Our university team enters a planetary rover contest each year. We need a four-wheel rover with a six-axis arm, a gripper and a radio mast, driven from a tent out of sight.

1. Quantity: one rover a year. Cost class: middle. Spend where the task needs it.
2. Size with the arm stowed: within 1.2 m by 1.2 m, and 1.8 m high. Mass: at most 55 kg without load.
3. Driving: sand, gravel and stones; 0.8 m/s on the level; 30° slopes; turning on the spot. 300 mm free under the body. All four wheels stay on the ground with two opposite corners raised 200 mm.
4. Arm: carries 2 kg at full reach. It picks objects off the ground 600 mm ahead of the front wheels, and works a switch panel 1.5 m high, 500 mm ahead. It grips objects up to 80 mm wide and works on ground tilted 15°.
5. Stop: a latching button on the deck (22.3 mm panel hole) and a radio stop. Either cuts drive power. The arm must not drop, nor the gripper let go. Computer and radio stay on.
6. Power: our 24 V, 20 Ah packs, 120 x 240 x 80 mm, 3.2 kg. One hour's work a pack, changed without tools.
7. Radio: our antenna, 42 mm across and 685 mm long, 0.45 kg, has two M5 threads 26 mm apart in its base, which must be at least 650 mm above ground. Our 0.26 kg radio has two M4 threads 150 mm apart. Leave a free pole end at 1.4 m or higher for a flag.
8. Weather: dust, blown sand, a light shower.
9. Repair: a wheel with its drive is changed in the pits with hand tools.

Makers: a university workshop with lathes, mills, saws, welding and several kinds of 3D printer, and local firms for casting, moulding, sheet metal, extrusion, rubber, composites, coating and circuit boards.

# The design

## What the ground and the arm ask

I plan on 47 kg, or 461 N. Each wheel then carries 115 N, and I take three times that, 346 N, for a bump.

- **Slope of 30°:** 461 × 0.5 × 0.125 / 4 = 7.2 N m a wheel.
- **Level arm with 2 kg:** about 87 N m at the shoulder: load 27 (2 × 9.81 × 1.378 m), gripper 14, forearm and wrist 29, upper arm and elbow 17. The arm's masses are estimates.
- **Reach:** the shoulder is 684 mm high and 335 mm behind the front of the wheels. The ground point is 1,160 mm from it and the panel 1,170 mm.

## Keeping four wheels on the ground

| Choice | Taken | Alternative | Why it loses |
|---|---|---|---|
| Suspension | One rigid rocker a side, joined by a differential bar | Axles fixed to the body | With opposite corners raised 200 mm, a wheel hangs free |
| Steering | Skid | Four steered legs | Four more drives, while the wheel motors can already turn the rover |
| Wheel support | Own bearing pair | Wheel on the 12 mm motor shaft | A stone at the outer rim bends the shaft with 346 × 0.076 = 26 N m, about 155 MPa before the keyway |
| Main arm joints | Strain-wave reducers | Planetary servos | A quarter degree of backlash moves the tips 6 mm at 1.4 m |

The wheelbase is 840 mm and the track 898 mm. Turning on the spot at a friction of 0.6 asks 0.6 × 461 × 0.42 / (4 × 0.449) × 0.125 = 8.1 N m a wheel. A 12 N m gear motor (25 peak) covers that and the slope. At 76 rpm a 250 mm wheel gives 0.99 m/s.

Corners raised 200 mm tilt each rocker by asin(200/840) = 13.8°. The bar swings 30° each way between two stops. Its ends, 278 mm out, move 139 mm, which turns the rockers about 19°.

The bar lies across the tail, so nothing crosses the electronics bay. It also holds the body level against the arm. The links stand 24 mm behind the middle of its bearing and tilt it, hence a double-row angular contact bearing.

## Legs and wheels

Each leg is a 30 x 2 tube. A bump bends it at the node's outer bolt with 282 N × 0.329 m = 93 N m, or 80 MPa on 1,155 mm³. The bolt hole lies on the neutral axis of that bending, but the wheel's overhang adds 25 N m across it: 22 MPa, tripled by the hole's notch. 6061-T6 yields at about 240 MPa.

The wheel stands 127 mm outside the leg and twists it with 115 × 0.127 × cos 35° = 12 N m, and 36 at a bump. Two M6 bolts at each end, in 6.03 mm holes reamed through socket and tube together, keep that from becoming play.

The motor sits inside the wheel in a turned sleeve. Two 60 x 78 x 10 bearings on the sleeve carry the weight. A loose hexagon passes torque only, so the gearbox carries none of the weight.

## An arm at its shoulder's limit

The upper arm is 600 mm and the forearm 798 mm to the fingertips: 1,398 mm straight, so the elbow is still bent at both targets. The upper arm dips 3.5° below level. From there the tips reach the ground 730 mm ahead of the wheels.

| Axis | Needs, N m | Rated (peak), N m |
|---|---|---|
| Turret, 15° cross slope | 87 × sin 15° = 23 | 40 (92) |
| Shoulder | 87 | 87 (229) |
| Elbow | 34 | 40 (92) |
| Wrist bend | 7.5 | 10 (24) |

The shoulder motor gives 1.25 × 160 = 200 N m before losses, and its 1 N m brake holds 160 N m. Crossed roller bearings in the reducers take the tilt. At the wrist, 283 mm from the tips, backlash counts for a fifth as much, so three equal planetary servos with brakes do.

The arm tubes are 40 x 2: 87 N m on 2,161 mm³ is 40 MPa, and 106 MPa at the shoulder's peak. A 30 mm tube would bear that too, but bends 2.5 times as far.

With the arm straight ahead, arm and load tip the rover about its front wheels with 87 − 10.6 × 9.81 × 0.21 = 65 N m. The other 38 kg, about 0.42 m behind them, hold with roughly 155 N m. That is on the level. On ground falling 15°, with the loaded arm out over a front corner, the opposite rear wheel may lift, and the rockers then give way as far as the bar's stops. The arm's program must therefore read the slope from the inertial unit and limit reach and turret angle to keep the wheel down with 2 kg in the gripper, which may cost reach downhill. The values of these limits have to be worked out from that wheel's load, with weighed masses. If they cost any of the arm's tasks in the brief, ballast in the tail must win that back within the 55 kg.

One right- and left-handed Tr8 x 2 screw closes both jaws. Its lead angle is 5.2°, under the friction angle of 5.9° at a coefficient of 0.1, so the grip should hold without power. Grease or shaking may free it; if a test shows that, the hand motor needs a brake. Each jaw presses with 50 N; 2 kg between rubber pads at 0.6 needs 16 N.

## Making one of each

At one rover a year, no piece may need a mould or die of its own.

| Pieces | Material | Process | What it asks of the shape |
|---|---|---|---|
| Body frame | 6063 slotted profile, 20 x 20 | Sawn, drilled, tapped | Nuts go in the slots before the ends close |
| Floor, lid, walls, nose tub | 5052 sheet | Laser-cut; tub folded | One thickness each |
| Pivot, bar and hub plates, turret foot | 6061, 3 to 8 mm | Laser-cut, some drilled | Flat |
| Lattice panels | PETG | Filament printed | Flat, 5 mm |
| Arm housings, nodes, leg mounts, wheel drums, clamps | PA12 | Powder printed | Ways out for powder; bearing seats sized afterwards |
| Pivot housings, hubs, sleeves, drive cases | 6061 | Turned | Seats from the ends |
| Pivot shafts, idler pin | Stainless 303 | Turned | Simple steps |
| Differential bar | 6061 | Milled | Pockets from one face |
| Legs, arm tubes, mast | 6061 tube | Sawn; all but the mast drilled | Straight |
| Gaskets | Foam | Laser-cut | Flat |

Where the torque of a main arm joint enters nylon, screws in loose holes do not carry it alone: glue, dowels or countersunk heads do. The shoulder and elbow drive cases are glued into their housings, and four 8 mm dowels drive the upper arm's saddle. The turret's printed housing is only a cover; an aluminium foot takes the moment to the nose rails.

## Power, stop and cables

Pack, 60 A fuse, isolator and contactor feed a fused power board. A separate branch keeps computer and radio alive. Either stop opens the contactor and the enable line, and every wheel and arm brake closes by spring.

Wheel leads run inside the legs. The arm's trunk makes a loop behind the turret for its 135° each way, and the wrist has open loops for its three joints.

## Building and servicing it

Nuts go into the rails first, then the frame is joined. Pivots, walls, bar and floor follow, then rockers and links, deck, arm, nose tub, mast and lid. The pack goes in last, through a hatch with four thumb screws, and two buckled straps hold it. A wheel drive comes off along its axle after six M5 screws, then unplugs.

## Check against the brief

| Target | Verdict |
|---|---|
| 1.2 x 1.2 x 1.8 m | Met: 1,090 x 1,060 x 1,604 mm |
| 55 kg | Met on an estimated 47 kg; to be weighed |
| 0.8 m/s | Met: 0.99 m/s at rated speed |
| Sand, gravel, stones | Not shown: sinking and grip to be tested, once the leg ends are changed |
| 30° slope, turning on the spot | Torque met; grip to be tested, tipping to be worked out from weighed masses |
| 300 mm under the body | Met: 343 mm at the nose panels; the rockers beside the body and the swung bar behind it hang lower |
| Opposite corners up 200 mm | Met: 13.8° of about 19° |
| 2 kg at full reach | To be tested: on estimated masses it takes all of the shoulder's rated 87 N m; if the weighed arm asks more, it must lose mass or get a larger drive |
| Ground 600 mm ahead; panel at 1.5 m | Met: 730 mm; 1,170 of 1,398 mm |
| 80 mm grip | Met: 102 mm |
| Arm on 15° ground | Not met yet: the turret's torque suffices, 23 of 40 N m, but safety from tipping, the reach it leaves and any ballast have to be worked out from weighed masses |
| Stop | Provided for, with the button in a 22.3 mm hole; to be tested |
| One hour a pack | 480 Wh allows 480 W on average; to be tested |
| Pack change | Met: 128 x 252 mm opening; thumb screws, buckles and plug open by hand |
| Wheel change | Six screws and one plug; the leads' slack for unplugging is to be tested |
| Antenna base, free pole end | Met: 740 and 1,604 mm; holes 26 and 150 mm apart suit antenna and radio |
| Dust and shower | Not met yet at body, turret and gripper, which have open gaps, slots and holes, and not shown for the arm's drivers and servos. Provided for at shoulder and elbow: filter cloth covers the vents of the joint covers and the elbow's side, and grommets close the covers' cable holes; to be tested |
| Cost | Not costed; prices must be gathered before release |

The weak spots are of my own making:

- The leg ends hang about 70 mm above the ground just inside the wheels, and will meet stones that the body clears. They must be shortened or get sloped skids.
- On a 30° cross slope the level arm asks 44 N m of the turret, over its rating, so its program must keep it folded there.
- The joint covers and the elbow's side have vents for the brakes' heat. Bare, these openings of 6 mm and more would let dust in, as would the covers' 14 mm cable holes. A fine, water-repellent filter cloth is therefore glued over all the vents and reaches at least 2.5 mm past their edges, and a split grommet closes each cable hole round its three leads. As the cloth slows the air, the heat of brakes and motors has to be tested with it.
- The body still lets dust in to the power board. Each side wall has a grommet with an open 12 mm bore round four wheel leads and a 1 mm gap round the pivot housing; the floor has four strap slots of 30 x 3 mm and four 5 mm drains. The nose tub leaves slits of about 3 mm at the side walls and at its front corners, and a 2 mm slit under the turntable leads into turret, shoulder and body. The turntable needs a ring seal, split sealing grommets must close round the leads, sealant must fill the gaps and foam the slots round the straps, and the drains need rubber plugs, pulled after a shower.
- The gripper's motor and screw lie open to sand and rain: the motor needs a boot, and the nuts need felt wipers. The arm's drivers and servos must be bought with sealed cases.
- Legs, nodes and mounts are reamed as sets, so a spare leg has to be reamed to its own set.

I won't release the rover until the limits on the arm's reach and turret angle are set in its program, the leg ends are changed, the openings of body and turret are closed and the gripper is shielded. The model that follows still has these leg ends and openings, and no ballast in the tail yet, should the arm's tasks need it.

design.py (build123d, millimetres) builds the pieces and their assembly, and ends with product, the parts list, where each made piece names the folder of its shop programs. Part 1 of 5:

FILE: design.py
"""Four-wheel student planetary rover with rocker suspension, six-axis arm and radio mast."""
from functools import partial
from math import acos, atan2, cos, degrees, hypot, radians, sin, tan
from types import SimpleNamespace as Sizes

from build123d import *


# ---------------------------------------------------------------- sizes
CLEAR = {3: 3.4, 4: 4.5, 5: 5.5, 6: 6.6, 8: 9, 10: 11}  # clearance holes
PITCH = {3: 0.5, 4: 0.7, 5: 0.8, 6: 1, 8: 1.25, 10: 1.5}
PLAY, TIGHT, BOND = 0.3, 0.02, 0.03  # of a tube or case in a printed socket; of a bearing in metal; of one bonded into nylon, whose seat is sized after printing
DRIVE_HOLE = 4.2  # drilled in metal, close on the M4 screws that carry a joint's torque in shear
SUNK_HEAD = {4: (9, 2.5), 5: (11.2, 3)}  # ISO 10642: diameter, key

# Frame of 20 x 20 profile with slot 6
RAIL, SLOT_W, SLOT_LIP, SLOT_DEEP, CORE_D, KEY_HOLE = 20, 6.2, 1.8, 6.5, 4.2, 4.5
HALF_W, BULKHEAD_X, TAIL_X, NOSE_X = 213, -80, 342, -304
LOW_Z, HIGH_Z = 363, 466
SIDE_Y, POST_Y, NOSE_RAIL_Y, NOSE_POST_X, CHIN_RAIL_X = HALF_W - RAIL / 2, 173, 80, -225, -245
FLOOR_Z, DECK_Z = LOW_Z - RAIL / 2, HIGH_Z + RAIL / 2
FRONT_X, REAR_X = BULKHEAD_X - RAIL / 2, TAIL_X + RAIL / 2
SIDE_RAIL_L, POST_L, NOSE_BAR_L = TAIL_X - BULKHEAD_X - RAIL, HIGH_Z - LOW_Z - RAIL, 200
NOSE_RAIL_L, CHIN_RAIL_L = FRONT_X - NOSE_X - RAIL / 2, FRONT_X - CHIN_RAIL_X
END_TAP, PANEL_TAP, NUT_T, NUT_COLLAR = 13, 7.5, 3.8, 1.3
WASHER = {4: (9, 4.3, 0.8), 5: (10, 5.3, 1), 8: (16, 8.4, 1.6), 10: (20, 10.5, 2)}  # diameter, bore, thickness
SHAFT_WASHER = (16, 4.3, 1.2)

# Skins and lattice panels
SKIN, FLOOR_T, ARM_PLATE_T, PLATE_T, PANEL_T = 1.5, 2, 3, 6, 5
WALL_Y, PANEL_Z = HALF_W + SKIN, (351, 479)
SEAM_X, LID_X, PANEL_END_X = 143, 85, REAR_X + SKIN + PANEL_T
TAPER, CHIN, CHIN_ANGLE, BEND_R, BEND_K = 25, 55, 45, 1.5, 0.38
NOSE_FACE_X = NOSE_X - RAIL / 2 - SKIN
RAIL_ZS = (LOW_Z, HIGH_Z)
MID_SCREWS = [(x, z) for x in (BULKHEAD_X, SEAM_X - 15) for z in RAIL_ZS]
REAR_SCREWS = [(x, z) for x in (SEAM_X + 15, TAIL_X) for z in RAIL_ZS]
TAIL_SCREWS = [(y, z) for y in (90, 190) for z in RAIL_ZS]
NOSE_SCREWS, NOSE_STUD = [(18, 466), (18, 368), (232, 466), (178, 368)], (28, 438)  # along the wall, height
FRONT_SCREWS, FRONT_BOLTS = [(y, HIGH_Z) for y in (-50, 50)], [(y, 420) for y in (-88, 88)]
FLOOR_SCREWS = [(x, y) for x in (BULKHEAD_X, TAIL_X) for y in (-120, 120)] + [(x, y) for x in (30, 230) for y in (-SIDE_Y, SIDE_Y)]
TUB_SCREWS = [(x, y) for x in (-110, -200) for y in (-NOSE_RAIL_Y, NOSE_RAIL_Y)]
ARM_PLATE_SCREWS = [(x, s * y) for x, y in ((NOSE_X, 60), (BULKHEAD_X, 140), (65, SIDE_Y)) for s in (-1, 1)]
LID_SCREWS = [(x, s * y) for x, y in ((105, SIDE_Y), (250, SIDE_Y), (TAIL_X, 85)) for s in (-1, 1)]
WEB_SCREWS = [(x, z) for x in (-105, -165, -235) for z in RAIL_ZS]
WHEEL_GROMMET, LID_GROMMET, LID_LEADS = (76, 388), (290, 180), ((4, 2.5), (3, -2.5))  # each lead's diameter and place in the lid's grommet
GASKET_T, GASKET_GAP, STRIP_HALF, STRIP_T = 2, 1.5, 16, 3  # foam squeezed by a quarter; the strip under the deck's seam
LID_Z = DECK_Z + GASKET_GAP
STRIP_SCREWS, LID_STRIP_SCREWS = [(LID_X - 8, y) for y in (-150, 0, 150)], [(LID_X + 8, y) for y in (-65, 65)]
TRUNK_D, TRUNK_EYE, TRUNK_AT, TRUNK_THREAD, TRUNK_SOCKET_H, TRUNK_OUTLET = 17, (152, -36), (-107, 54), 24, 13, (34, 32)  # the plug's outlet: reach, height
BUTTON_X, BUTTON_DEEP, BUTTON_HOLE = 314, 46, 22.3  # IEC 60947-5-1 panel hole
BUTTON_Y = {"Stop button": 146, "Red button": 22, "Green button": -24, "Blue button": -144}
RECEIVER_AT, WHIP_AT, CHIN_CAMERA_AT = (-40, 85), (0, 102), 38

# What stands on the floor: length, width, height, grams and places
MODULES = {
    "Motor driver": (70, 50, 20, 85, [(115, -143), (115, 143), (-25, -112), (-25, 112), (-205, 0)]),
    "Computer": (90, 100, 36, 330, [(-5, 0)]),
    "Network switch": (60, 95, 22, 120, [(-132, 0)]),
    "Contactor": (55, 40, 58, 190, [(262, 168)]),
    "Main fuse": (60, 30, 25, 60, [(192, -167)]),
    "Fuse block": (44, 30, 22, 40, [(198, 168)]),
    "Precharge unit": (32, 44, 18, 40, [(313, 80)]),
    "Brake chopper": (50, 70, 24, 170, [(38, -100)]),
    "Converter": (70, 42, 22, 110, [(275, -167)]),
    "Safety controller": (32, 70, 18, 50, [(313, 0)]),
    "Inertial unit": (30, 30, 12, 20, [(42, 105)]),
}
RECEIVER, CHIN_CAMERA, ISOLATOR, ISOLATOR_AT = (58, 44, 24), (36, 36, 20), (52, 44, 40), (180, 414)  # the isolator is on the far wall
BATTERY, BATTERY_X, HOLDER_H, HOLDER_SCREWS = (120, 240, 80), 220, 40, [(-35, 10), (35, 10)]
STRAP_W, STRAP_T, STRAP_YS, BATTERY_PLUG, BATTERY_PLUG_Y = 25, 1.2, (-62, 62), (26, 13, 18), -100
HATCH_HOLE, HATCH, CLINCH_D = (128, 252), (150, 286), 5.4  # the pack is changed through the lid without tools, and charged off the rover
HATCH_SCREWS = [(BATTERY_X + x, y) for x in (-45, 45) for y in (-134, 134)]
DRAIN_D, DRAINS = 5, [(x, y) for x in (-62, 324) for y in (-55, 55)]
BOARD, BOARD_AT, BOARD_T, STANDOFF_D, STANDOFF_H = (80, 180), (105, 0), 1.6, 4.2, 8
BOARD_HOLES = [(x, y) for x in (-35, 35) for y in (-85, -27, 27, 85)]
BOARD_MINUS, BOARD_PLUS, BOARD_OUTLETS = (29, -12), (29, 12), [(-30, 18 * k) for k in range(-4, 5)]

# Rockers: x along the rover, y up, z outward from the plane of the legs
WHEEL_D, HALF_BASE, PIVOT_Z, LEG_Y = 250, 420, 422, 322
AXLE_Z = WHEEL_D / 2
LEG_ANGLE, LEG_REACH = degrees(atan2(PIVOT_Z - AXLE_Z, HALF_BASE)), hypot(PIVOT_Z - AXLE_Z, HALF_BASE)
LEG_D, LEG_WALL, LEG_START, LEG_PAST = 30, 2, 60, 58
NODE_D, NODE_HALF, SOCKET, SOCKET_L = 82, 36, 44, 208
NODE_BOLTS, NODE_PORT, MOUNT_BOLTS = (95, 185), 52, (-42, 42)
LEG_BOLT_HOLE = 6.03  # reamed close on the M6 bolts, which hold each leg against the twist of its overhung wheel
NODE_RING_T, NODE_RING_PCD, NODE_RING_SCREWS = 3, 70, 8
TIE_Y, TIE_BOLT_X, TIE_HALF, TIE_W, TIE_T, LUG_T = -141, 100, 118, 24, 5, 10
PIVOT_SHAFT_D, PIVOT_CAP_D, PIVOT_CAP_T, PIVOT_HOUSING_D, PIVOT_PCD = 20, 58, 4, 54, 68
PIVOT_PLATE_Y = SIDE_Y - RAIL / 2 - PLATE_T
PIVOT_FLANGE_Z, PIVOT_FLANGE_T, PIVOT_NOSE_Z = PIVOT_PLATE_Y - LEG_Y, 6, -42
PIVOT_END_Z = PIVOT_FLANGE_Z - PIVOT_FLANGE_T
PIVOT_SCREWS = [(x, z - PIVOT_Z) for x in (-48, 48) for z in RAIL_ZS]

# Wheels: z outward from the plane of the legs
DRUM_Z, RIM_D, SHELL_T, RIB_H, RIB_W, RIBS = (46, 208), 208, 3, 3, 6, 16
BEAD_D, BEAD_W = 190, 8  # a hoop inside each rim carries a stone's load round to the ribs
WEB_Z, WEB_T, HUB_Z, HUB_D, HUB_FLANGE_D, HUB_FLANGE_T = 104, 4, (75, 151), 86, 118, 3
HUB_PLATE_D, HUB_PLATE_T, HUB_PLATE_PCD, COUPLING_PCD = 120, 3, 107, 30
MOUNT_D, MOUNT_Z, MOUNT_PCD, MOUNT_BOSS_Z = 102, (12, 26), 86, -32
MOUNT_SCREW_ANGLES = (50, 90, 130, 230, 270, 310)
MOTOR_D, MOTOR_Z, MOTOR_PCD, MOTOR_SHAFT_D = 52, (17, 127), 42, 12  # wheel gear motor
SLEEVE_END, WHEEL_BEARING_Z, WHEEL_SEAT_TIGHT = 133, (84, 118), 0.04
HEX_FLATS, HEX_PLAY, HEX_Z = 19, 0.3, (132, 149)  # the hexagon on the motor's shaft floats in the coupling and passes torque only
WHEEL_KEY_Z, MOTOR_SHAFT_END, MOTOR_PORT = sum(HEX_Z) / 2, HEX_Z[1] - 0.3, 16
MOTOR_PLUG, MOTOR_SOCKET = (14, 12), (11, 8, 2)  # diameter and length; diameter, depth and key

# Differential
BAR_Z, BAR_X, BAR_T, BAR_HALF, BAR_H, BAR_WAIST, BAR_END_D, BAR_SWING = 418, 365, 20, 278, 56, 60, 30, 30
BAR_PLATE_X, BAR_PLATE_HALF, STOP_D, STOP_L = REAR_X + SKIN, 70, 20, 24
STOP_Y = ((BAR_Z - LOW_Z) * cos(radians(BAR_SWING)) - (BAR_H + STOP_D) / 2) / sin(radians(BAR_SWING))
BAR_PLATE_SCREWS, BAR_STOPS = [(y, z) for y in (-50, 50) for z in RAIL_ZS], [(y, LOW_Z) for y in (-STOP_Y, STOP_Y)]
BALL_W, ROD_END_L, JAM_NUT_H, LINK_ROD_L = 24, 43, 5, 240
BALL_SPACER = (12, 8.2, 4)  # holds the upper rod end off the bar through its whole swing: diameter, bore, length
LINK_TOP_X = BAR_X + BAR_T + BALL_SPACER[2] + BALL_W / 2
LINK_L = hypot(HALF_BASE - LINK_TOP_X, BAR_Z - AXLE_Z)
LINK_SLEEVE_L = LINK_L - 2 * (ROD_END_L + JAM_NUT_H)

# Mast
MAST_X, MAST_D, MAST_Z, CLAMP_H, CLAMP_T, CLAMP_SCREW = 262, 32, (353, 1600), 20, 23.5, 24
MAST_Y = WALL_Y + PANEL_T + CLAMP_T
MAST_SCREWS = [(MAST_X + s * CLAMP_SCREW, z) for s in (-1, 1) for z in RAIL_ZS]
BAND_Z, SHELF_Z, ANTENNA_AT, ANTENNA_D, ANTENNA_TOP = (714, 764), 740, (-2, 60), 42, 1425
BRACKET_Y, RADIO, RADIO_AT, RADIO_SCREWS = (33, 38), (66, 28, 225), (-6, 470), [(-28, 520), (-28, 670)]

TURRET_X, SHOULDER_Z, UPPER_L = -210, 684, 600
YAW, LEAN, FOLD, JAW_OPEN = 6, 28.5, 13, 20
TURRET_D, TURRET_FOOT_D, TURRET_FOOT_T, TURRET_FLANGE_T, TURRET_TOP, TURRET_NECK_D = 158, 200, 8, 3, 565, 122
TURRET_COVER_SCREWS, FOOT_WINDOW = (188, (22.5, 157.5, 202.5, 337.5)), (48, 88, 48)  # circle and angles; radii and half angle
TURRET_SCREWS = [(x, y) for x in (-45, 45) for y in (-NOSE_RAIL_Y, NOSE_RAIL_Y)]
TABLE_D, TABLE_Z, TABLE_SCREW_Z, SKIRT_D, SKIRT_Z = 132, (578, 596), 590, 148, (580, 600)
TABLE_SCREW_ANGLES, SKIRT_SEAT = [22.5 + 45 * k for k in range(8)], SKIRT_D / 2 - 0.5
SHOULDER_D, SHOULDER_FACES, SHOULDER_SEAT, SHOULDER_TAPER_Z, SHOULDER_COVER_TURN = 158, (-69, 56), 41, -32, 15
ELBOW_D, ELBOW_FACES, ELBOW_SEAT = 110, (38.5, 129), 30
COVER_D, COVER_T, COVER_PCD, COVER_PORT_X, COVER_PORT_D = ELBOW_D, 4, 94, -41, 14
DRIVE_LEADS = ((5, (2, 0)), (3, (-1.5, 3.9)), (3, (-1.5, -3.9)))  # motor, brake and encoder: each lead's diameter and place in the cover's grommet
CLOTH_T, COVER_FILTER_D, VENT_FILTER_D, VENT_ANGLE, VENT_ZS = 0.5, 57, 12, 118, (52, 76, 102, 118)  # filter cloth, and the vents in the elbow's side
SHELL = 3.5  # wall of the printed housings
TUBE_D, TUBE_WALL, UPPER_PLANE, FORE_PLANE, CLAMP_GAP, CAP_R = 40, 2, 94, 32, 0.5, 25
UPPER_TUBE, FORE_TUBE, WRIST_TUBE = (-71, 540), (60, 250), (334, 480)
SADDLE = [(-75, -26), (-62, -46), (45, -46), (72, -27), (72, 27), (45, 46), (-62, 46), (-75, 26)]
SADDLE_SCREWS, SADDLE_SEAT = [(x, y) for x in (-46, -4, 38) for y in (-35, 35)], 12.5
SADDLE_DOWELS, DOWEL = [(x, y) for x in (-25, 25) for y in (-39, 39)], (8, 20)  # carry the shoulder's torque from the hub into the saddle
SHOULDER_HUB_D, SHOULDER_HUB_T, ELBOW_HUB_D, ELBOW_HUB_T, ELBOW_HUB_PCD, ROOT_FLOOR = 128, 7, 96, 5, 84, 7
HUB_PILOT, PILOT_PLAY, HUB_RELIEF = 0.8, 0.04, 2  # a hub's register on its reducer's output, and its room for the input shaft
ELBOW_NECK, ELBOW_BOLTS, ROOT_NECK, ROOT_BOLTS, ROOT_FACES = 175, (-150, -90), 150, (85, 130), (-29, 27)
TRAY_X, TRAY_BOLTS, TRAY_Z, TRAY_DRIVERS = (165, 365), (174, 356), (22, 26), (224, 306)
ROOT_HORN_X, TRAY_FOOT_Z = 32, 13  # the root's horns round the elbow and the tray's feet on the tube end here, on a land of 3
CAP_L, CAP_HALF, ROLL_CAP_X, WRIST_CAP_X = 64, 34, 218, 448
PEG_D, PEG_HOLE, SADDLE_PEG_X = 8, 8.3, 50  # a peg in each clamp locates and clocks its tube
CAP_SCREWS = [(x, y) for x in (-20, 20) for y in (-28, 28)]
SERVO_D, SERVO_L, SERVO_OUT, SERVO_OUT_D, SERVO_REAR_PCD, SERVO_OUT_PCD = 55, 64, 67, 35, 30, 25
SERVO_WALL, SERVO_PILOT, SERVO_SOCKETS, SERVO_VENT, WRIST_PLUG_ANGLE = 6, 2, (14, 24), (36, 16), 228
FLAT_PLUG, FLAT_SOCKET = (14, 8, 12), 5  # width, height and length; depth
ROLL_D, ROLL_REAR, ROLL_NOSE, ROLL_BOLT_X, ROLL_HUB_END = 66, 260, 345, 360, 372
JUNCTION_X, JUNCTION_Y, JUNCTION_SCREWS = (196, 252), 41, [(0, 204), (0, 244)]
WRIST_X, WRIST_D, WRIST_REAR, YOKE_X, YOKE_HALF, CHEEK_T, CHEEK_Z = 515, 66, 31, (551, 607), 40, 8, 38
ROLL_SEAT, IDLER_SEAT, LEAD_SEAT, BUSH_SEAT = (d + BOND for d in (58, 24, 19, 10))
YOKE_RIB_Y, YOKE_RIB_W = 22, 12
CHEEK_SCREWS = [(x, y) for x in (563, 597) for y in (-YOKE_RIB_Y, YOKE_RIB_Y)]
HAND_REAR = YOKE_X[0] + SERVO_WALL
HAND_X = HAND_REAR + SERVO_OUT
HAND_BACK, HAND_FAR, HAND_NEAR, HAND_INNER, HAND_ROOF_X = 10, (-86, -76), (95, 105), 25, 738
HAND_ROOF, HAND_BACK_X = HAND_INNER + 3, HAND_X + HAND_BACK / 2
HAND_SIDE = [(590, -29), (600, -36), (668, -36), (676, -29), (748, -27), (748, 27), (676, 29), (668, 36), (600, 36), (590, 29)]
SIDE_SCREWS = [(x, s * y) for x, y in ((HAND_BACK_X, 18), (660, 30)) for s in (-1, 1)]
GEAR_M, GEAR_N, GEAR_Z, GEAR_HUB_D, GEAR_HUB_Z, SET_SCREW_Z = 1.5, 24, (-97.5, -90.5), 20, -104.5, -100.5
LEAD_X, LEAD_D, LEAD, MOTOR_PLATE_T, GEAR_COVER_Z = 716, 8, 2, 2, -109
JOURNAL_D, LEAD_BEARING_W, LEAD_LIP_D = 5, 6, 15  # the journals are under the thread's 5.5 core, so each nut goes on over its own end
LEAD_THREAD, LEAD_END = (HAND_FAR[0] + LEAD_BEARING_W, HAND_NEAR[1] - LEAD_BEARING_W), HAND_NEAR[1] - 0.2
HAND_MOTOR_X, TIE_ROD_X = LEAD_X - GEAR_M * GEAR_N, 644
GUIDES, GUIDE_L, JAW_SLEEVE_D, JAW_SLEEVE_Z, BUSH_L = [(734, 15), (734, -15)], 180, 16, -23, 10  # a rod and a long sleeve for each jaw
HAND_DRIVER, HAND_DRIVER_SCREWS = (HAND_X, 660, -24, 24, 12), [(z, HAND_BACK_X) for z in (-18, 18)]
GEAR_COVER_SCREWS = [(x, y) for x in (657, 698) for y in (-21, 21)]
TIP_X, PAD, JAW_NUT_Z, JAW_T = 798, (40, 44, 3), 17, 25
JAW_TRAVEL = -HAND_FAR[1] - JAW_T
SENSOR_SCREWS = [(8, 754), (8, 770)]
CAMERA, CAMERA_SCREWS, CAMERA_TILT = (-16, 0, -16, 16, 12), [(-11, -10), (11, -10)], 25  # at the roof's front edge, looking down between the pads

# Joint drives: z along the output from the reducer's seat. Catalogue sizes of the units
SMALL = Sizes(name="Small", size=20, od=95, flange=8, pcd=84, screw=3, body=74, depth=25.5, out_z=19, bore=21, shaft=26, out_d=62, out_pcd=46, out_n=8,
              in_d=34, in_pcd=27.5, in_z=-31.5, stator=60, stack=10, winding=4.5, gap_d=43, rotor_bore=33, hub=16, rear=-55,
              rated=40, kind="hollow unit", rod=112, motor=0.5, grams=(938, 276, 120, 140, 54))
LARGE = Sizes(name="Large", size=25, od=115, flange=9, pcd=102, screw=4, body=90, depth=27.5, out_z=21, bore=29, shaft=35, out_d=76, out_pcd=57, out_n=12,
              in_d=42, in_pcd=35.5, in_z=-33.5, stator=70, stack=18, winding=5, gap_d=51, rotor_bore=40, hub=26, rear=-66,
              rated=87, kind="high-torque hollow unit", rod=127, motor=1.25, grams=(1428, 420, 200, 273, 112))
RATIO, CASE_FLANGE, BRAKE_PLATE_T, DRIVE_WEB, HALL_BOARD = 160, 8, 4, 6, 2.5
BRAKE_D, BRAKE_L, BRAKE_PCD, BRAKE_BORE, ENCODER_GAP = 56, 29, 48, 8, 5
# A rod from the output hub runs back through reducer and rotor and carries the magnet, so the encoder reads the joint's own angle, absolute from switch-on.
ROD_D, ROD_BORE, ROD_HOLE, ROD_BUSH, MAGNET = 3, 3.6, 3.1, (4.5, 3), (6, 2.5)  # bush and magnet: diameter, length
MAGNET_GAP, MAGNET_SEAT = 2.4, (6.1, 2)  # from the board to the magnet's face; the holder's pocket: diameter, depth
MAGNET_HOLDER_D, MAGNET_GRIP = 7.8, 5  # the holder passes the brake's hub, and takes this much of the rod
for _s in (SMALL, LARGE):
    _s.stack_z, _s.neck_d, _s.neck_z, _s.rear_d, _s.rear_pcd = _s.in_z - 4.5, _s.body + 6, -_s.depth - 5, _s.stator + 18, _s.stator + 9
    _s.brake_z = _s.rear - BRAKE_PLATE_T
    _s.rod_end = _s.brake_z - BRAKE_L - ENCODER_GAP + MAGNET_GAP + MAGNET[1]
    _s.shaft_end = _s.rod_end + MAGNET_GRIP + 0.6
TURRET_SEAT_Z = DECK_Z + ARM_PLATE_T + TURRET_FOOT_T - SMALL.brake_z

# ---------------------------------------------------------------- features
UP, CUT, MIDDLE = (Align.CENTER, Align.CENTER, Align.MIN), Mode.SUBTRACT, [(0, 0)]
FLIP = Rot(180, 0, 0)


def polar(r, angle):
    return r * cos(radians(angle)), r * sin(radians(angle))


def ring(pcd, count, start=0):
    return [polar(pcd / 2, start + 360 * k / count) for k in range(count)]


def moved(points, dx, dy=0):
    return [(x + dx, y + dy) for x, y in points]


def row(xs, y=0):
    return [(x, y) for x in xs]


def outline(points, on=Plane.XY, r=0):
    with BuildSketch(on) as shape:
        Polygon(*points, align=None)
        if r:
            fillet(shape.vertices(), r)
    return shape.sketch


def prism(points, z0, z1, on=Plane.XY, r=0, mode=Mode.ADD):
    extrude(outline(points, on.offset(z0), r), amount=z1 - z0, dir=on.z_dir, mode=mode)


def block(x0, x1, y0, y1, z0, z1, on=Plane.XY, r=0, mode=Mode.ADD):
    prism([(x0, y0), (x1, y0), (x1, y1), (x0, y1)], z0, z1, on, r, mode)


def boss(d, z0, z1, at=MIDDLE, on=Plane.XY, mode=Mode.ADD):
    with Locations(*[on.location * Pos(x, y, min(z0, z1)) for x, y in at]):
        Cylinder(d / 2, abs(z1 - z0), align=UP, mode=mode)


def hole(d, z0, z1, at=MIDDLE, on=Plane.XY):
    boss(d, z0, z1, at, on, CUT)


def spun(profile, on=Plane.XY, mode=Mode.ADD):
    """Revolves a half section given as (diameter, z)."""
    side = Plane(on.origin, on.x_dir, -on.y_dir)
    revolve(outline([(d / 2, z) for d, z in profile], side), Axis(on.origin, on.z_dir), mode=mode)


def slot(length, width, z0, z1, on=Plane.XY, mode=CUT):
    with BuildSketch(on.offset(z0)) as shape:
        SlotOverall(length, width)
    extrude(shape.sketch, amount=z1 - z0, dir=on.z_dir, mode=mode)


def hexagon_points(flats):
    return ring(flats / cos(radians(30)), 6)


def hexagon(flats, z0, z1, mode=Mode.ADD):
    prism(hexagon_points(flats), z0, z1, mode=mode)


def tapped(m, z, depth, at=MIDDLE, on=Plane.XY):
    """Blind tapped holes from the face z, with the tap drill's run-out below them."""
    sign = 1 if depth > 0 else -1
    hole(m, z, z + depth, at, on)
    hole(round(m - PITCH[m], 1), z, z + depth + sign * 2 * PITCH[m], at, on)


def sunk_holes(m, z, depth, at=MIDDLE, on=Plane.XY):
    """Clearance holes from the face z, countersunk there: the cone centres each screw and leaves it no play."""
    head, bore = SUNK_HEAD[m][0], CLEAR[m]
    with Locations(*[on.location * Pos(x, y, z) * (FLIP if depth < 0 else Location()) for x, y in at]):
        Cone(head / 2, bore / 2, (head - bore) / 2, align=UP, mode=CUT)
    hole(bore, z, z + depth, at, on)


def insert_holes(m, z, depth, at, on=Plane.XY):
    hole(m + 1, z, z + depth, at, on)


def steps(z, *lengths, bore=False, edge=0.5):
    """A turned outline from z through (diameter, to z) steps, its edges broken."""
    points = []
    for k, (d, end) in enumerate(lengths):
        for at, other, inward in ((z, k - 1, 1), (end, k + 1, -1)):
            rise = (d - lengths[other][0]) * (-1 if bore else 1) if 0 <= other < len(lengths) else 8 * edge
            c = min(edge, rise / 8) if rise > 0 else 0
            points += [(d + (2 * c if bore else -2 * c), at), (d, at + inward * c)][::inward] if c else [(d, at)]
        z = end
    return points


def turned(outside, inside=None):
    spun(outside + (inside[::-1] if inside else [(0, outside[-1][1]), (0, outside[0][1])]))


def spokes(count, r0, r1, width, z0, z1, start=0, mode=Mode.ADD):
    for k in range(count):
        block(r0, r1, -width / 2, width / 2, z0, z1, Plane(Rot(0, 0, start + 360 * k / count)), mode=mode)


def wedge(x_base, x_tip, z, height):
    """A triangular lattice window."""
    return [(x_base, z - height / 2), (x_base, z + height / 2), (x_tip, z)]


def diamond(x, z, length, height):
    return [(x - length / 2, z), (x, z - height / 2), (x + length / 2, z), (x, z + height / 2)]


def zigzag(x0, x1, count, half, z0, z1):
    """A row of triangular windows that point up and down in turn."""
    pitch = (x1 - x0) / (count + 1)
    for k in range(count):
        x, s = x0 + (k + 1) * pitch, (-1) ** k
        prism([(x - pitch + 3, -s * half), (x + pitch - 3, -s * half), (x, s * half)], z0, z1, r=1, mode=CUT)


# ---------------------------------------------------------------- frame
def rail_section():
    side = [(10, -8.8), (10, -SLOT_W / 2), (10 - SLOT_LIP, -SLOT_W / 2), (10 - SLOT_LIP, -5.75), (6.8, -5.75), (10 - SLOT_DEEP, -2.45)]
    side += [(x, -y) for x, y in side[::-1]]
    return [p for turn in ((1, 0), (0, 1), (-1, 0), (0, -1)) for p in [(x * turn[0] - y * turn[1], x * turn[1] + y * turn[0]) for x, y in side]]


# length, depth tapped M5 at each end, key holes along x, key holes along y
RAILS = {
    "cross": (2 * HALF_W, (PANEL_TAP, PANEL_TAP), [HALF_W - POST_Y, HALF_W + POST_Y], [HALF_W + s * y for s in (-1, 1) for y in (SIDE_Y, NOSE_RAIL_Y)]),
    "side": (SIDE_RAIL_L, (END_TAP, END_TAP), [], []),
    "post": (POST_L, (END_TAP, END_TAP), [], []),
    "nose": (NOSE_RAIL_L, (END_TAP, END_TAP), [FRONT_X - NOSE_POST_X], []),
    "chin": (CHIN_RAIL_L, (END_TAP, 0), [FRONT_X - NOSE_POST_X], []),
    "bar": (NOSE_BAR_L, (0, 0), [], [NOSE_BAR_L / 2 + s * NOSE_RAIL_Y for s in (-1, 1)]),
}


def make_rail(kind):
    length, taps, along_x, along_y = RAILS[kind]
    with BuildPart() as rail:
        prism(rail_section(), 0, length)
        hole(CORE_D, 0, length)
        for end, depth in ((0, taps[0]), (length, -taps[1])):
            if depth:
                hole(5, end, end + depth)
        for z in along_x:
            hole(KEY_HOLE, -RAIL, RAIL, [(0, z)], Plane.YZ)
        for z in along_y:
            hole(KEY_HOLE, -RAIL, RAIL, [(z, 0)], Plane.ZX)
    return rail.part


def module_holes(length, width, at=(0, 0)):
    return [(at[0] + s * (length / 2 - 7), at[1] + s * (width / 2 - 7)) for s in (-1, 1)]


def floor_module_holes(nose):
    return [p for length, width, _, _, places in MODULES.values() for at in places if (at[0] < FRONT_X) == nose for p in module_holes(length, width, at)]


def holder_holes():
    return [(BATTERY_X + x, s * (BATTERY[1] / 2 + y)) for s in (-1, 1) for x, y in HOLDER_SCREWS]


def make_floor():
    with BuildPart() as floor:
        block(FRONT_X, REAR_X, -HALF_W, HALF_W, 0, FLOOR_T, r=2)
        hole(CLEAR[5], 0, FLOOR_T, FLOOR_SCREWS)
        hole(CLEAR[4], 0, FLOOR_T, floor_module_holes(False) + holder_holes())
        hole(STANDOFF_D, 0, FLOOR_T, moved(BOARD_HOLES, *BOARD_AT))  # clinch standoffs
        hole(DRAIN_D, 0, FLOOR_T, DRAINS)
        for y in STRAP_YS:
            for s in (-1, 1):
                slot(STRAP_W + 5, 3, 0, FLOOR_T, Plane((BATTERY_X + s * (BATTERY[0] / 2 + 1), y, 0), (0, 1, 0), (0, 0, 1)))
    return floor.part


def make_nose_web():  # carries the arm's moment from the nose rail to the chin rail
    with BuildPart() as web:
        block(CHIN_RAIL_X, FRONT_X - 2, FLOOR_Z + 1, DECK_Z - 1, 0, FLOOR_T, r=3)
        hole(CLEAR[5], 0, FLOOR_T, WEB_SCREWS)
        hole(45, 0, FLOOR_T, row((-200, -135), sum(RAIL_ZS) / 2))  # lightening
    return web.part


def round_battery(size, z1, r, mode=Mode.ADD):
    block(BATTERY_X - size[0] / 2, BATTERY_X + size[0] / 2, -size[1] / 2, size[1] / 2, 0, z1, r=r, mode=mode)


def make_lid():
    with BuildPart() as lid:
        block(LID_X + 0.5, REAR_X, -HALF_W, HALF_W, 0, SKIN, r=2)
        hole(CLEAR[5], 0, SKIN, LID_SCREWS + LID_STRIP_SCREWS)
        hole(BUTTON_HOLE, 0, SKIN, [(BUTTON_X, y) for y in BUTTON_Y.values()])
        hole(16, 0, SKIN, [LID_GROMMET])
        round_battery(HATCH_HOLE, SKIN, 5, CUT)
        hole(CLINCH_D, 0, SKIN, HATCH_SCREWS)
    return lid.part


def make_lid_gasket():
    with BuildPart() as gasket:
        block(LID_X + 0.5, REAR_X, -HALF_W, HALF_W, 0, GASKET_T, r=2)
        block(LID_X + STRIP_HALF, REAR_X - RAIL, RAIL - HALF_W, HALF_W - RAIL, 0, GASKET_T, r=2, mode=CUT)
        hole(CLEAR[5], 0, GASKET_T, LID_SCREWS + LID_STRIP_SCREWS)
    return gasket.part


def make_seam_strip():
    half = HALF_W - RAIL - PLAY
    with BuildPart() as strip:
        block(LID_X - STRIP_HALF, LID_X + STRIP_HALF, -half, half, 0, STRIP_T, r=1)
        hole(5, 0, STRIP_T, STRIP_SCREWS + LID_STRIP_SCREWS)
    return strip.part


def make_hatch():
    with BuildPart() as hatch:
        round_battery(HATCH, SKIN, 8)
        hole(CLEAR[4], 0, SKIN, HATCH_SCREWS)
    return hatch.part


def make_hatch_gasket():
    with BuildPart() as gasket:
        round_battery(HATCH, GASKET_T, 8)
        round_battery(HATCH_HOLE, GASKET_T, 5, CUT)
        hole(CLEAR[4], 0, GASKET_T, HATCH_SCREWS)
    return gasket.part


def nose_half(x, inset=0):
    """Half the width over the nose walls at x, less an inset square to them."""
    return WALL_Y - (FRONT_X - x) * tan(radians(TAPER)) - inset / cos(radians(TAPER))


def make_arm_plate():
    tip = NOSE_FACE_X + 0.5
    half = [(LID_X, HALF_W), (FRONT_X, HALF_W), (tip, nose_half(tip, 0.7))]
    with BuildPart() as plate:
        prism(half + [(x, -y) for x, y in half[::-1]], 0, ARM_PLATE_T, r=2)
        hole(110, 0, ARM_PLATE_T, [(TURRET_X, 0)])  # for the turret's brake and leads
        hole(CLEAR[5], 0, ARM_PLATE_T, ARM_PLATE_SCREWS + STRIP_SCREWS + moved(TURRET_SCREWS, TURRET_X))
        hole(TRUNK_THREAD + PLAY, 0, ARM_PLATE_T, [TRUNK_AT])
        hole(CLEAR[4], 0, ARM_PLATE_T, module_holes(*RECEIVER[:2], RECEIVER_AT))
        hole(8, 0, ARM_PLATE_T, [RECEIVER_AT])
        hole(CLEAR[6], 0, ARM_PLATE_T, [WHIP_AT])
    return plate.part


def make_side_sheet(mast=False):
    with BuildPart() as sheet:
        block(FRONT_X, REAR_X, FLOOR_Z - FLOOR_T, DECK_Z, 0, SKIN, r=2)
        hole(CLEAR[5], 0, SKIN, MID_SCREWS + REAR_SCREWS)
        hole(PIVOT_HOUSING_D + 2, 0, SKIN, [(0, PIVOT_Z)])
        hole(16, 0, SKIN, [WHEEL_GROMMET])
        if mast:
            hole(CLEAR[5], 0, SKIN, MAST_SCREWS)
            hole(27, 0, SKIN, [ISOLATOR_AT])
            hole(CLEAR[4], 0, SKIN, module_holes(*ISOLATOR[:2], ISOLATOR_AT))
    return sheet.part


def make_tail_sheet():
    with BuildPart() as sheet:
        block(-WALL_Y, WALL_Y, FLOOR_Z - FLOOR_T, DECK_Z, 0, SKIN, r=2)
        hole(CLEAR[5], 0, SKIN, [(s * y, z) for s in (-1, 1) for y, z in TAIL_SCREWS] + BAR_PLATE_SCREWS)
        hole(CLEAR[6], 0, SKIN, BAR_STOPS)
        hole(CLEAR[10], 0, SKIN, [(0, BAR_Z)])
    return sheet.part


def allowance(angle):
    return radians(angle) * (BEND_R + BEND_K * SKIN)


def past_bend(start, angle, flat=False):
    """The sheet's underside beyond a bend that begins on the y axis of start."""
    arm = BEND_R + SKIN
    return Plane(start.location * (Pos(allowance(angle), 0, 0) if flat else Pos(0, 0, arm) * Rot(0, -angle, 0) * Pos(0, 0, -arm)))


def tub_folds(flat=False):
    """Where each bend of the nose tub begins, its angle and its ends."""
    arm, z = BEND_R + SKIN, FLOOR_Z - SKIN
    setback = arm * tan(radians(CHIN_ANGLE / 2))
    foot_x, slope = NOSE_FACE_X + CHIN + setback, CHIN / cos(radians(CHIN_ANGLE)) - 2 * setback
    chin = Plane((foot_x, 0, z), (-1, 0, 0), (0, 0, 1))
    front = Plane(past_bend(chin, CHIN_ANGLE, flat).location * Pos(slope, 0, 0))
    folds = {"front": (front, CHIN_ANGLE, -nose_half(NOSE_FACE_X, arm), nose_half(NOSE_FACE_X, arm)),
             "chin": (chin, CHIN_ANGLE, -nose_half(foot_x, arm + 1), nose_half(foot_x, arm + 1))}
    for s in (-1, 1):
        out = Vector(-sin(radians(TAPER)), s * cos(radians(TAPER)), 0)
        folds[s] = (Plane(Vector(FRONT_X, s * WALL_Y, z) - out * arm, out, (0, 0, 1)), 90, *sorted((3 * s, 184 * s)))
    return folds, foot_x, slope, setback


def make_nose_tub(flat=False):
    folds, foot_x, slope, setback = tub_folds(flat)
    arm, base = BEND_R + SKIN, Plane.XY.offset(FLOOR_Z - SKIN)
    wall = {k: past_bend(start, angle, flat) for k, (start, angle, _, _) in folds.items()}
    side_z, front_z, top = FLOOR_Z + BEND_R, FLOOR_Z - SKIN + CHIN + setback, DECK_Z - 0.5
    with BuildPart() as tub:
        half = [(x, nose_half(x, arm)) for x in (FRONT_X - 0.5, foot_x)]
        prism(half + [(x, -y) for x, y in half[::-1]], 0, SKIN, base)
        for start, angle, y0, y1 in folds.values():
            if flat:
                block(0, allowance(angle), y0, y1, 0, SKIN, start)
            else:
                across = outline([(y0, 0), (y1, 0), (y1, SKIN), (y0, SKIN)], Plane(start.origin, start.y_dir, start.x_dir))
                revolve(across, Axis(start.origin + start.z_dir * arm, -start.y_dir), angle)
        wide, narrow = folds["chin"][3], folds["front"][3]
        prism([(0, -wide), (slope, -narrow), (slope, narrow), (0, wide)], 0, SKIN, wall["chin"])
        block(0, top - front_z, -narrow, narrow, 0, SKIN, wall["front"])
        for s in (-1, 1):
            prism([(h, s * along) for h, along in ((0, 3), (0, 184), (53, 247), (top - side_z, 247), (top - side_z, 3))], 0, SKIN, wall[s])
            hole(CLEAR[4], 0, SKIN, [(z - side_z, s * along) for along, z in NOSE_SCREWS], wall[s])
            hole(CLEAR[8], 0, SKIN, [(NOSE_STUD[1] - side_z, s * NOSE_STUD[0])], wall[s])
        hole(CLEAR[5], 0, SKIN, [(z - front_z, y) for y, z in FRONT_SCREWS], wall["front"])
        hole(CLEAR[4], 0, SKIN, [(z - front_z, y) for y, z in FRONT_BOLTS], wall["front"])
        hole(15, 0, SKIN, [(CHIN_CAMERA_AT, 0)], wall["chin"])  # camera
        hole(CLEAR[4], 0, SKIN, module_holes(*CHIN_CAMERA[:2], (CHIN_CAMERA_AT, 0)), wall["chin"])
        hole(CLEAR[5], 0, SKIN, TUB_SCREWS, base)
        hole(CLEAR[4], 0, SKIN, floor_module_holes(True), base)
    return tub.part


def lattice(edge, windows, *holes):
    with BuildPart() as panel:
        prism(edge, 0, PANEL_T, r=1.5)
        for window in windows:
            prism(window, 0, PANEL_T, r=1, mode=CUT)
        for d, at in holes:
            hole(d, 0, PANEL_T, at)
    return panel.part


def panel_edge(x0, x1, z0=PANEL_Z[0]):
    return [(x0, z0), (x1, z0), (x1, PANEL_Z[1]), (x0, PANEL_Z[1])]


def make_mid_panel():
    windows = [wedge(137, 58, 432, 27), wedge(137, 90, 393, 25), wedge(-62, -26, 446, 26), wedge(-62, -20, 384, 24), wedge(20, 100, 456, 16), wedge(10, 70, 368, 16)]
    return lattice(panel_edge(FRONT_X + 1, SEAM_X), windows, (CLEAR[5], MID_SCREWS), (PIVOT_HOUSING_D + 2, [(0, PIVOT_Z)]), (23, [WHEEL_GROMMET]))


def make_rear_panel(mast=False):
    windows = [wedge(151, 285, 432, 28), wedge(151, 285, 393, 28), wedge(335, 200, 449, 23), wedge(335, 200, 379, 21)]
    if mast:  # a frame round the isolator's knob takes the place of the two front windows
        windows[:2] = [moved([(-28, -22), (28, -22), (28, 22), (-28, 22)], *ISOLATOR_AT), wedge(214, 285, 428, 16), wedge(214, 285, 399, 16)]
    return lattice(panel_edge(SEAM_X + 0.3, PANEL_END_X), windows, (CLEAR[5], REAR_SCREWS + (MAST_SCREWS if mast else [])))


def make_tail_panel():
    windows = [wedge(84, 175, 432, 26), wedge(84, 175, 396, 26), wedge(203, 118, 449, 17), wedge(203, 118, 380, 17)]
    return lattice(panel_edge(BAR_PLATE_HALF + 1, WALL_Y - 0.3), windows, (CLEAR[5], TAIL_SCREWS))


def make_nose_panel():
    edge = [(5, 343), (190, 343), (249, 408), (249, PANEL_Z[1]), (5, PANEL_Z[1])]
    windows = [wedge(232, 130, 438, 32), wedge(200, 104, 387, 28), wedge(48, 122, 440, 24), wedge(26, 100, 391, 20)]
    windows += [diamond(*d) for d in ((146, 458, 96, 18), (72, 464, 50, 10), (146, 419, 84, 17), (64, 415, 80, 17), (112, 402, 54, 12), (116, 366, 96, 18), (50, 362, 44, 10), (208, 411, 44, 10))]
    return lattice(edge, windows, (CLEAR[4], NOSE_SCREWS), (CLEAR[8], [NOSE_STUD]))


def make_front_panel():
    windows = [wedge(s * 98, s * 30, 444, 22) for s in (-1, 1)] + [diamond(0, z, 60, 14) for z in (430, 458)] + [diamond(s * 52, 424, 44, 10) for s in (-1, 1)]
    return lattice(panel_edge(-108, 108, 408), windows, (CLEAR[5], FRONT_SCREWS), (CLEAR[4], FRONT_BOLTS))


def make_battery_holder():  # open above
    half = BATTERY[0] / 2 + PLAY
    with BuildPart() as holder:
        block(-half - 3, half + 3, -18, 3, 0, HOLDER_H, r=2)
        block(-half, half, -18, 0, 0, HOLDER_H, mode=CUT)
        prism([(0, HOLDER_H - 4), (2, HOLDER_H), (0, HOLDER_H)], -half, half, Plane.YZ, mode=CUT)  # leads the pack in
        for x, y in HOLDER_SCREWS:
            prism([(2, 0), (y + 6, 0), (y + 6, 12), (2, 30)], x - 6, x + 6, Plane.YZ)
        insert_holes(4, 0, 10, HOLDER_SCREWS)
    return holder.part


def make_power_board():
    with BuildPart() as board:
        block(-BOARD[0] / 2, BOARD[0] / 2, -BOARD[1] / 2, BOARD[1] / 2, 0, BOARD_T)
        hole(3.2, 0, BOARD_T, BOARD_HOLES)
    return board.part


# ---------------------------------------------------------------- rockers and differential
def make_pivot_plate():
    with BuildPart() as plate:
        block(-60, 60, FLOOR_Z + 1 - PIVOT_Z, DECK_Z - 1 - PIVOT_Z, 0, PLATE_T, r=4)
        for s in (-1, 1):
            block(s * 44, s * 80, LOW_Z + RAIL - PIVOT_Z - 4, HIGH_Z - RAIL - PIVOT_Z + 4, 0, PLATE_T, r=12, mode=CUT)  # lightening
        hole(PIVOT_HOUSING_D + PLAY, 0, PLATE_T)
        hole(CLEAR[5], 0, PLATE_T, PIVOT_SCREWS)
        hole(5, 0, PLATE_T, ring(PIVOT_PCD, 6))
    return plate.part


PIVOT_HOUSING = (steps(PIVOT_END_Z, (80, PIVOT_FLANGE_Z), (PIVOT_HOUSING_D, PIVOT_NOSE_Z)),
                 steps(PIVOT_END_Z, (42 - TIGHT, PIVOT_END_Z + 12), (38, PIVOT_NOSE_Z - 12), (42 - TIGHT, PIVOT_NOSE_Z), bore=True))  # two 6004 seats
PIVOT_SHAFT = steps(PIVOT_END_Z, (PIVOT_SHAFT_D, PIVOT_NOSE_Z), (26, -NODE_HALF), (PIVOT_SHAFT_D, NODE_HALF - 0.3))
PIVOT_TAP = 19


def make_pivot_housing():
    with BuildPart() as housing:
        turned(*PIVOT_HOUSING)
        hole(CLEAR[5], PIVOT_END_Z, PIVOT_FLANGE_Z, ring(PIVOT_PCD, 6))
    return housing.part


def make_pivot_shaft():
    with BuildPart() as shaft:
        turned(PIVOT_SHAFT)
        tapped(8, PIVOT_SHAFT[0][1], PIVOT_TAP)
        tapped(8, PIVOT_SHAFT[-1][1], -PIVOT_TAP)
    return shaft.part


def make_pivot_cap():
    with BuildPart() as cap:
        boss(PIVOT_CAP_D, 0, PIVOT_CAP_T)
        hole(CLEAR[8], 0, PIVOT_CAP_T)
    return cap.part


def leg_plane(s):
    """On a rocker: x down the leg on the side s."""
    return Plane((0, 0, 0), (s * cos(radians(LEG_ANGLE)), -sin(radians(LEG_ANGLE)), 0), (0, 0, 1))


def along_x(plane):
    return Plane(plane.location * Plane.YZ.location)


NODE_RING_Z = NODE_HALF - NODE_RING_T


def make_node():
    half = SOCKET / 2
    with BuildPart() as node:
        spun([(0, -NODE_HALF), (58, -NODE_HALF), (58, -72), (70, -72), (NODE_D, -60), (NODE_D, NODE_RING_Z), (PIVOT_CAP_D, NODE_RING_Z), (PIVOT_CAP_D, NODE_HALF), (0, NODE_HALF)])
        prism([(0, -20), (-150, -118), (-122, -136), (0, -50), (122, -136), (150, -118)], -TIE_T / 2 - LUG_T, TIE_T / 2 + LUG_T)
        for s in (-1, 1):
            leg = along_x(leg_plane(s))
            block(-half, half, -half, half, 20, SOCKET_L - 46, leg, r=9)
            boss(SOCKET + 3, SOCKET_L - 48, SOCKET_L, on=leg)
            lug = [(s * x, y) for x, y in ((TIE_BOLT_X - 14, -105), (TIE_BOLT_X - 14, TIE_Y - 14), (124, TIE_Y - 17), (152, -126))]
            prism(lug, *sorted((s * TIE_T / 2, s * (TIE_T / 2 + LUG_T))), r=5)
        block(-TIE_HALF - 1, TIE_HALF + 1, -200, TIE_Y + TIE_W / 2 + 0.5, -TIE_T / 2, TIE_T / 2, mode=CUT)
        for s in (-1, 1):
            leg = along_x(leg_plane(s))
            hole(LEG_D + PLAY, LEG_START, SOCKET_L, on=leg)
            hole(24, 44, LEG_START, on=leg)
            hole(14, -half, half, [(NODE_PORT, 0)], leg_plane(s))  # for the wheel's cables
            hole(LEG_BOLT_HOLE, -SOCKET, SOCKET, row(NODE_BOLTS), leg_plane(s))
            hole(14, half, SOCKET, row(NODE_BOLTS), leg_plane(s))
            hole(19, -SOCKET, -half, row(NODE_BOLTS), leg_plane(s))
            hole(CLEAR[6], -20, 20, [(s * TIE_BOLT_X, TIE_Y)])
            hole(19, -s * TIE_T / 2, -s * 20, [(s * TIE_BOLT_X, TIE_Y)])
        hole(PIVOT_SHAFT_D + 0.2, -NODE_HALF, NODE_HALF)
        hole(15, -NODE_HALF, NODE_HALF - 5, ring(52, 8, 22.5))  # lightening
        hole(2.2, NODE_RING_Z - 9, NODE_RING_Z, ring(NODE_RING_PCD, NODE_RING_SCREWS))
    return node.part


def make_node_ring():
    with BuildPart() as rim:
        turned(steps(NODE_RING_Z, (NODE_D, NODE_HALF), edge=1), steps(NODE_RING_Z, (PIVOT_CAP_D + 2 * PLAY, NODE_HALF), bore=True))
        hole(3.2, NODE_RING_Z, NODE_HALF, ring(NODE_RING_PCD, NODE_RING_SCREWS))
    return rim.part


def make_tie_bar():
    with BuildPart() as bar:
        block(-TIE_HALF, TIE_HALF, -TIE_W / 2, TIE_W / 2, 0, TIE_T, r=6)
        hole(CLEAR[6], 0, TIE_T, row((-TIE_BOLT_X, TIE_BOLT_X)))
    return bar.part


# diameter, wall, ends, and cross holes as (diameter, place, direction, both walls)
TUBES = {
    "leg": (LEG_D, LEG_WALL, (LEG_START, LEG_REACH + LEG_PAST),
            [(LEG_BOLT_HOLE, x, "z", True) for x in NODE_BOLTS] + [(LEG_BOLT_HOLE, LEG_REACH + x, "y", True) for x in MOUNT_BOLTS] + [(MOTOR_PORT, LEG_REACH, "z", False)]),
    "upper": (TUBE_D, TUBE_WALL, UPPER_TUBE, [(CLEAR[5], x, "z", True) for x in (*TRAY_BOLTS, *(UPPER_L + x for x in ELBOW_BOLTS))] + [(PEG_HOLE, SADDLE_PEG_X, "-z", False)]),
    "fore": (TUBE_D, TUBE_WALL, FORE_TUBE, [(CLEAR[5], x, "z", True) for x in ROOT_BOLTS] + [(PEG_HOLE, ROLL_CAP_X, "-z", False)]),
    "wrist": (TUBE_D, TUBE_WALL, WRIST_TUBE, [(DRIVE_HOLE, ROLL_BOLT_X, "z", True), (PEG_HOLE, WRIST_CAP_X, "-z", False)]),
    "mast": (MAST_D, 1.5, MAST_Z, []),
    "link": (14, 1.5, (0, LINK_SLEEVE_L), []),
}


def make_tube(kind):
    d, wall, (x0, x1), holes = TUBES[kind]
    with BuildPart() as tube:
        boss(d, x0, x1, on=Plane.YZ)
        hole(d - 2 * wall, x0, x1, on=Plane.YZ)
        for size, x, way, both in holes:
            hole(size, -d if both else 0, d, [(x, 0)], {"z": Plane.XY, "-z": Plane(FLIP), "y": Plane.XZ}[way])
    return tube.part


def mount_screws():
    return [polar(MOUNT_PCD / 2, a) for a in MOUNT_SCREW_ANGLES]

def make_leg_mount():
    end, half = LEG_PAST + 4, SOCKET / 2
    with BuildPart() as mount:
        block(-half, half, -half, half, -end, end, Plane.YZ, r=13)
        boss(MOUNT_D, *MOUNT_Z)
        boss(22, MOUNT_BOSS_Z, 0)  # takes the differential's link on the rear legs
        hole(LEG_D + PLAY, -end, LEG_PAST, on=Plane.YZ)
        hole(MOTOR_D + 2, MOUNT_Z[0] + 4, MOUNT_Z[1])
        hole(60 + PLAY, MOUNT_Z[1] - 3.5, MOUNT_Z[1])
        hole(MOTOR_PORT, 0, MOUNT_Z[1])  # the motor's plug passes into the leg
        hole(CLEAR[5], *MOUNT_Z, mount_screws())
        hole(LEG_BOLT_HOLE, -half, half, row(MOUNT_BOLTS), Plane.XZ)
        insert_holes(8, MOUNT_BOSS_Z, 14, MIDDLE)
        for s in (-1, 1):
            slot(42, 12, -half, 0, Plane(origin=(s * 35, 0, 0)))
    return mount.part


def make_bar_plate():
    with BuildPart() as plate:
        block(-BAR_PLATE_HALF, BAR_PLATE_HALF, FLOOR_Z - FLOOR_T, DECK_Z, 0, PLATE_T, r=3)
        hole(15.2, 0, PLATE_T, [(0, BAR_Z)])
        hole(32, 0, PLATE_T, row((-46, 46), BAR_Z))  # lightening
        hole(CLEAR[5], 0, PLATE_T, BAR_PLATE_SCREWS)
        hole(6, 0, PLATE_T, BAR_STOPS)
    return plate.part


BAR_BEARING = (15, 24, 35, 15.9)  # double-row angular contact bearing 3202: bore, between its rings, diameter, width
BAR_LIP, BAR_SEAT_D, BAR_LIP_D = BAR_T - BAR_BEARING[3], BAR_BEARING[2] - TIGHT, 30
BAR_KEEPERS, BAR_KEEPER_TAP = ring(47, 4, 45), 8  # screws whose washers hold the outer ring against the lip
BAR_POCKET, BAR_POCKET_R, BAR_FLOOR = ((28, 23), (62, 23), (252, 11)), 5.5, 3
BAR_PIN = (steps(BAR_PLATE_X + 0.3, (15, BAR_PLATE_X + PLATE_T), (20, BAR_X + BAR_LIP), (15, BAR_X + BAR_T)), steps(BAR_PLATE_X + 0.3, (10.5, BAR_X + BAR_T), bore=True, edge=0.3))
BAR_STOP = (steps(0, (STOP_D, STOP_L)), steps(0, (CLEAR[6], STOP_L), bore=True, edge=0.3))


def bar_pocket(s):
    return [(s * x, y) for x, y in BAR_POCKET] + [(s * x, -y) for x, y in BAR_POCKET[::-1]]


def make_differential_bar():
    half = [(BAR_WAIST, BAR_H / 2), (BAR_HALF + BAR_END_D / 2, BAR_END_D / 2), (BAR_HALF + BAR_END_D / 2, -BAR_END_D / 2), (BAR_WAIST, -BAR_H / 2)]
    with BuildPart() as bar:
        prism(half + [(-x, -y) for x, y in half], 0, BAR_T, r=12)
        for s in (-1, 1):
            prism(bar_pocket(s), BAR_FLOOR, BAR_T, r=BAR_POCKET_R, mode=CUT)
        hole(BAR_SEAT_D, BAR_LIP, BAR_T)
        hole(BAR_LIP_D, 0, BAR_LIP)
        tapped(4, BAR_T, -BAR_KEEPER_TAP, BAR_KEEPERS)
        hole(8, 0, BAR_T, row((-BAR_HALF, BAR_HALF)))
    return bar.part


def make_bar_pin():
    with BuildPart() as pin:
        turned(*BAR_PIN)
    return pin.part


def make_bar_stop():
    with BuildPart() as stop:
        turned(*BAR_STOP)
    return stop.part


# ---------------------------------------------------------------- wheels
CLIP_GROOVE = (57, WHEEL_BEARING_Z[1] + 10, 2.15)  # DIN 471 60 x 2: diameter, start, width
SLEEVE_FLANGE_Z = MOUNT_Z[1] + 6
SLEEVE = (steps(MOUNT_Z[1] - 3, (60, MOUNT_Z[1]), (98, SLEEVE_FLANGE_Z), (65, WHEEL_BEARING_Z[0]), (60, SLEEVE_END)),
          steps(MOUNT_Z[1] - 3, (MOTOR_D + 2, MOTOR_Z[1]), (32, SLEEVE_END), bore=True))
DRUM_SEAT_Z, WHEEL_SEAT = HUB_Z[1] - HUB_FLANGE_T, 78 - WHEEL_SEAT_TIGHT  # the 6812 bearings go in with retaining compound
HUB = (steps(HUB_Z[0], (HUB_D, DRUM_SEAT_Z), (HUB_FLANGE_D, HUB_Z[1])),
       steps(HUB_Z[0], (80 - TIGHT, WHEEL_BEARING_Z[0]), (WHEEL_SEAT, WHEEL_BEARING_Z[0] + 10), (75, WHEEL_BEARING_Z[1]),
             (WHEEL_SEAT, WHEEL_BEARING_Z[1] + 10), (80, HUB_Z[1]), bore=True))
SPACER = (steps(WHEEL_BEARING_Z[0] + 10, (65, WHEEL_BEARING_Z[1]), edge=0.3), steps(WHEEL_BEARING_Z[0] + 10, (60.2, WHEEL_BEARING_Z[1]), bore=True, edge=0.3))
COUPLING_Z = SLEEVE_END + 6
COUPLING = (steps(COUPLING_Z, (40, HUB_Z[1])), steps(COUPLING_Z, (HEX_FLATS, HUB_Z[1]), bore=True, edge=1))
HEX_KEYWAY = (4, MOTOR_SHAFT_D / 2 + 1.8)  # DIN 6885 key 4 x 4: width, reach from the axis


def make_motor_sleeve():
    with BuildPart() as sleeve:
        turned(*SLEEVE)
        d, z, width = CLIP_GROOVE
        spun([(d, z), (62, z), (62, z + width), (d, z + width)], mode=CUT)
        hole(5, MOUNT_Z[1], SLEEVE_FLANGE_Z, mount_screws())
        hole(CLEAR[5], MOTOR_Z[1], SLEEVE_END, ring(MOTOR_PCD, 4, 45))
    return sleeve.part


def make_bearing_spacer():
    with BuildPart() as spacer:
        turned(*SPACER)
    return spacer.part


def drum_screws():
    return ring(HUB_PLATE_PCD, 3, 60)


def make_wheel_hub():
    with BuildPart() as hub:
        turned(*HUB)
        hole(CLEAR[5], DRUM_SEAT_Z, HUB_Z[1], drum_screws())
    return hub.part


def make_coupling():
    with BuildPart() as coupling:
        turned(*COUPLING)
        hexagon(HEX_FLATS + HEX_PLAY, COUPLING_Z, HUB_Z[1], CUT)
        hole(4, COUPLING_Z, HUB_Z[1], ring(COUPLING_PCD, 4, 45))
    return coupling.part


def make_drive_hexagon():
    with BuildPart() as drive:
        hexagon(HEX_FLATS, *HEX_Z)
        hole(MOTOR_SHAFT_D, *HEX_Z)
        block(0, HEX_KEYWAY[1], -HEX_KEYWAY[0] / 2, HEX_KEYWAY[0] / 2, *HEX_Z, mode=CUT)
    return drive.part


def barrel(rim_r, crown_r, depth, on=Plane.XZ):
    """The section of a crowned band, depth deep under its outer face."""
    z0, z1 = DRUM_Z
    with BuildSketch(on) as band:
        with BuildLine():
            outer = ThreePointArc((rim_r, z0), (crown_r, (z0 + z1) / 2), (rim_r, z1))
            inner = ThreePointArc((rim_r - depth, z0), (crown_r - depth, (z0 + z1) / 2), (rim_r - depth, z1))
            Line(outer @ 0, inner @ 0)
            Line(outer @ 1, inner @ 1)
        make_face()
    return band.sketch


def make_drum():
    crown = WHEEL_D / 2 - RIB_H
    with BuildPart() as drum:
        revolve(barrel(RIM_D / 2, crown, SHELL_T), Axis.Z)
        for k in range(RIBS):
            rib = Plane(Rot(0, 0, 360 * k / RIBS) * Plane.XZ.location)
            extrude(barrel(RIM_D / 2 + RIB_H, WHEEL_D / 2, RIB_H + 1, rib), amount=RIB_W / 2, both=True)
        boss(2 * crown - 6, WEB_Z, WEB_Z + WEB_T)
        for z, inward in zip(DRUM_Z, (BEAD_W, -BEAD_W)):
            spun([(BEAD_D, z), (RIM_D - 2, z), (RIM_D + 4, z + inward), (BEAD_D, z + inward)])
        boss(HUB_D + 7, HUB_Z[0], DRUM_SEAT_Z)
        boss(HUB_PLATE_D, DRUM_SEAT_Z - 4, DRUM_SEAT_Z)
        spokes(3, HUB_D / 2, HUB_PLATE_D / 2 - 0.5, 12, WEB_Z, DRUM_SEAT_Z - 1, start=60)
        spokes(6, HUB_D / 2, crown - 6, 3, WEB_Z - 12, WEB_Z, start=0)
        for k in range(6):
            for s in (-1, 1):
                prism([polar(r, 30 + 60 * k + s * a) for r, a in ((72, 4), (102, 3), (97, 17))], WEB_Z, WEB_Z + WEB_T, r=2, mode=CUT)
        spun([(0, HUB_Z[0]), (HUB_D + 0.2, HUB_Z[0]), (HUB_D + 0.2, DRUM_SEAT_Z - 1), (HUB_D + 2.2, DRUM_SEAT_Z), (0, DRUM_SEAT_Z)], mode=CUT)
        insert_holes(5, DRUM_SEAT_Z, -12, drum_screws())
    return drum.part
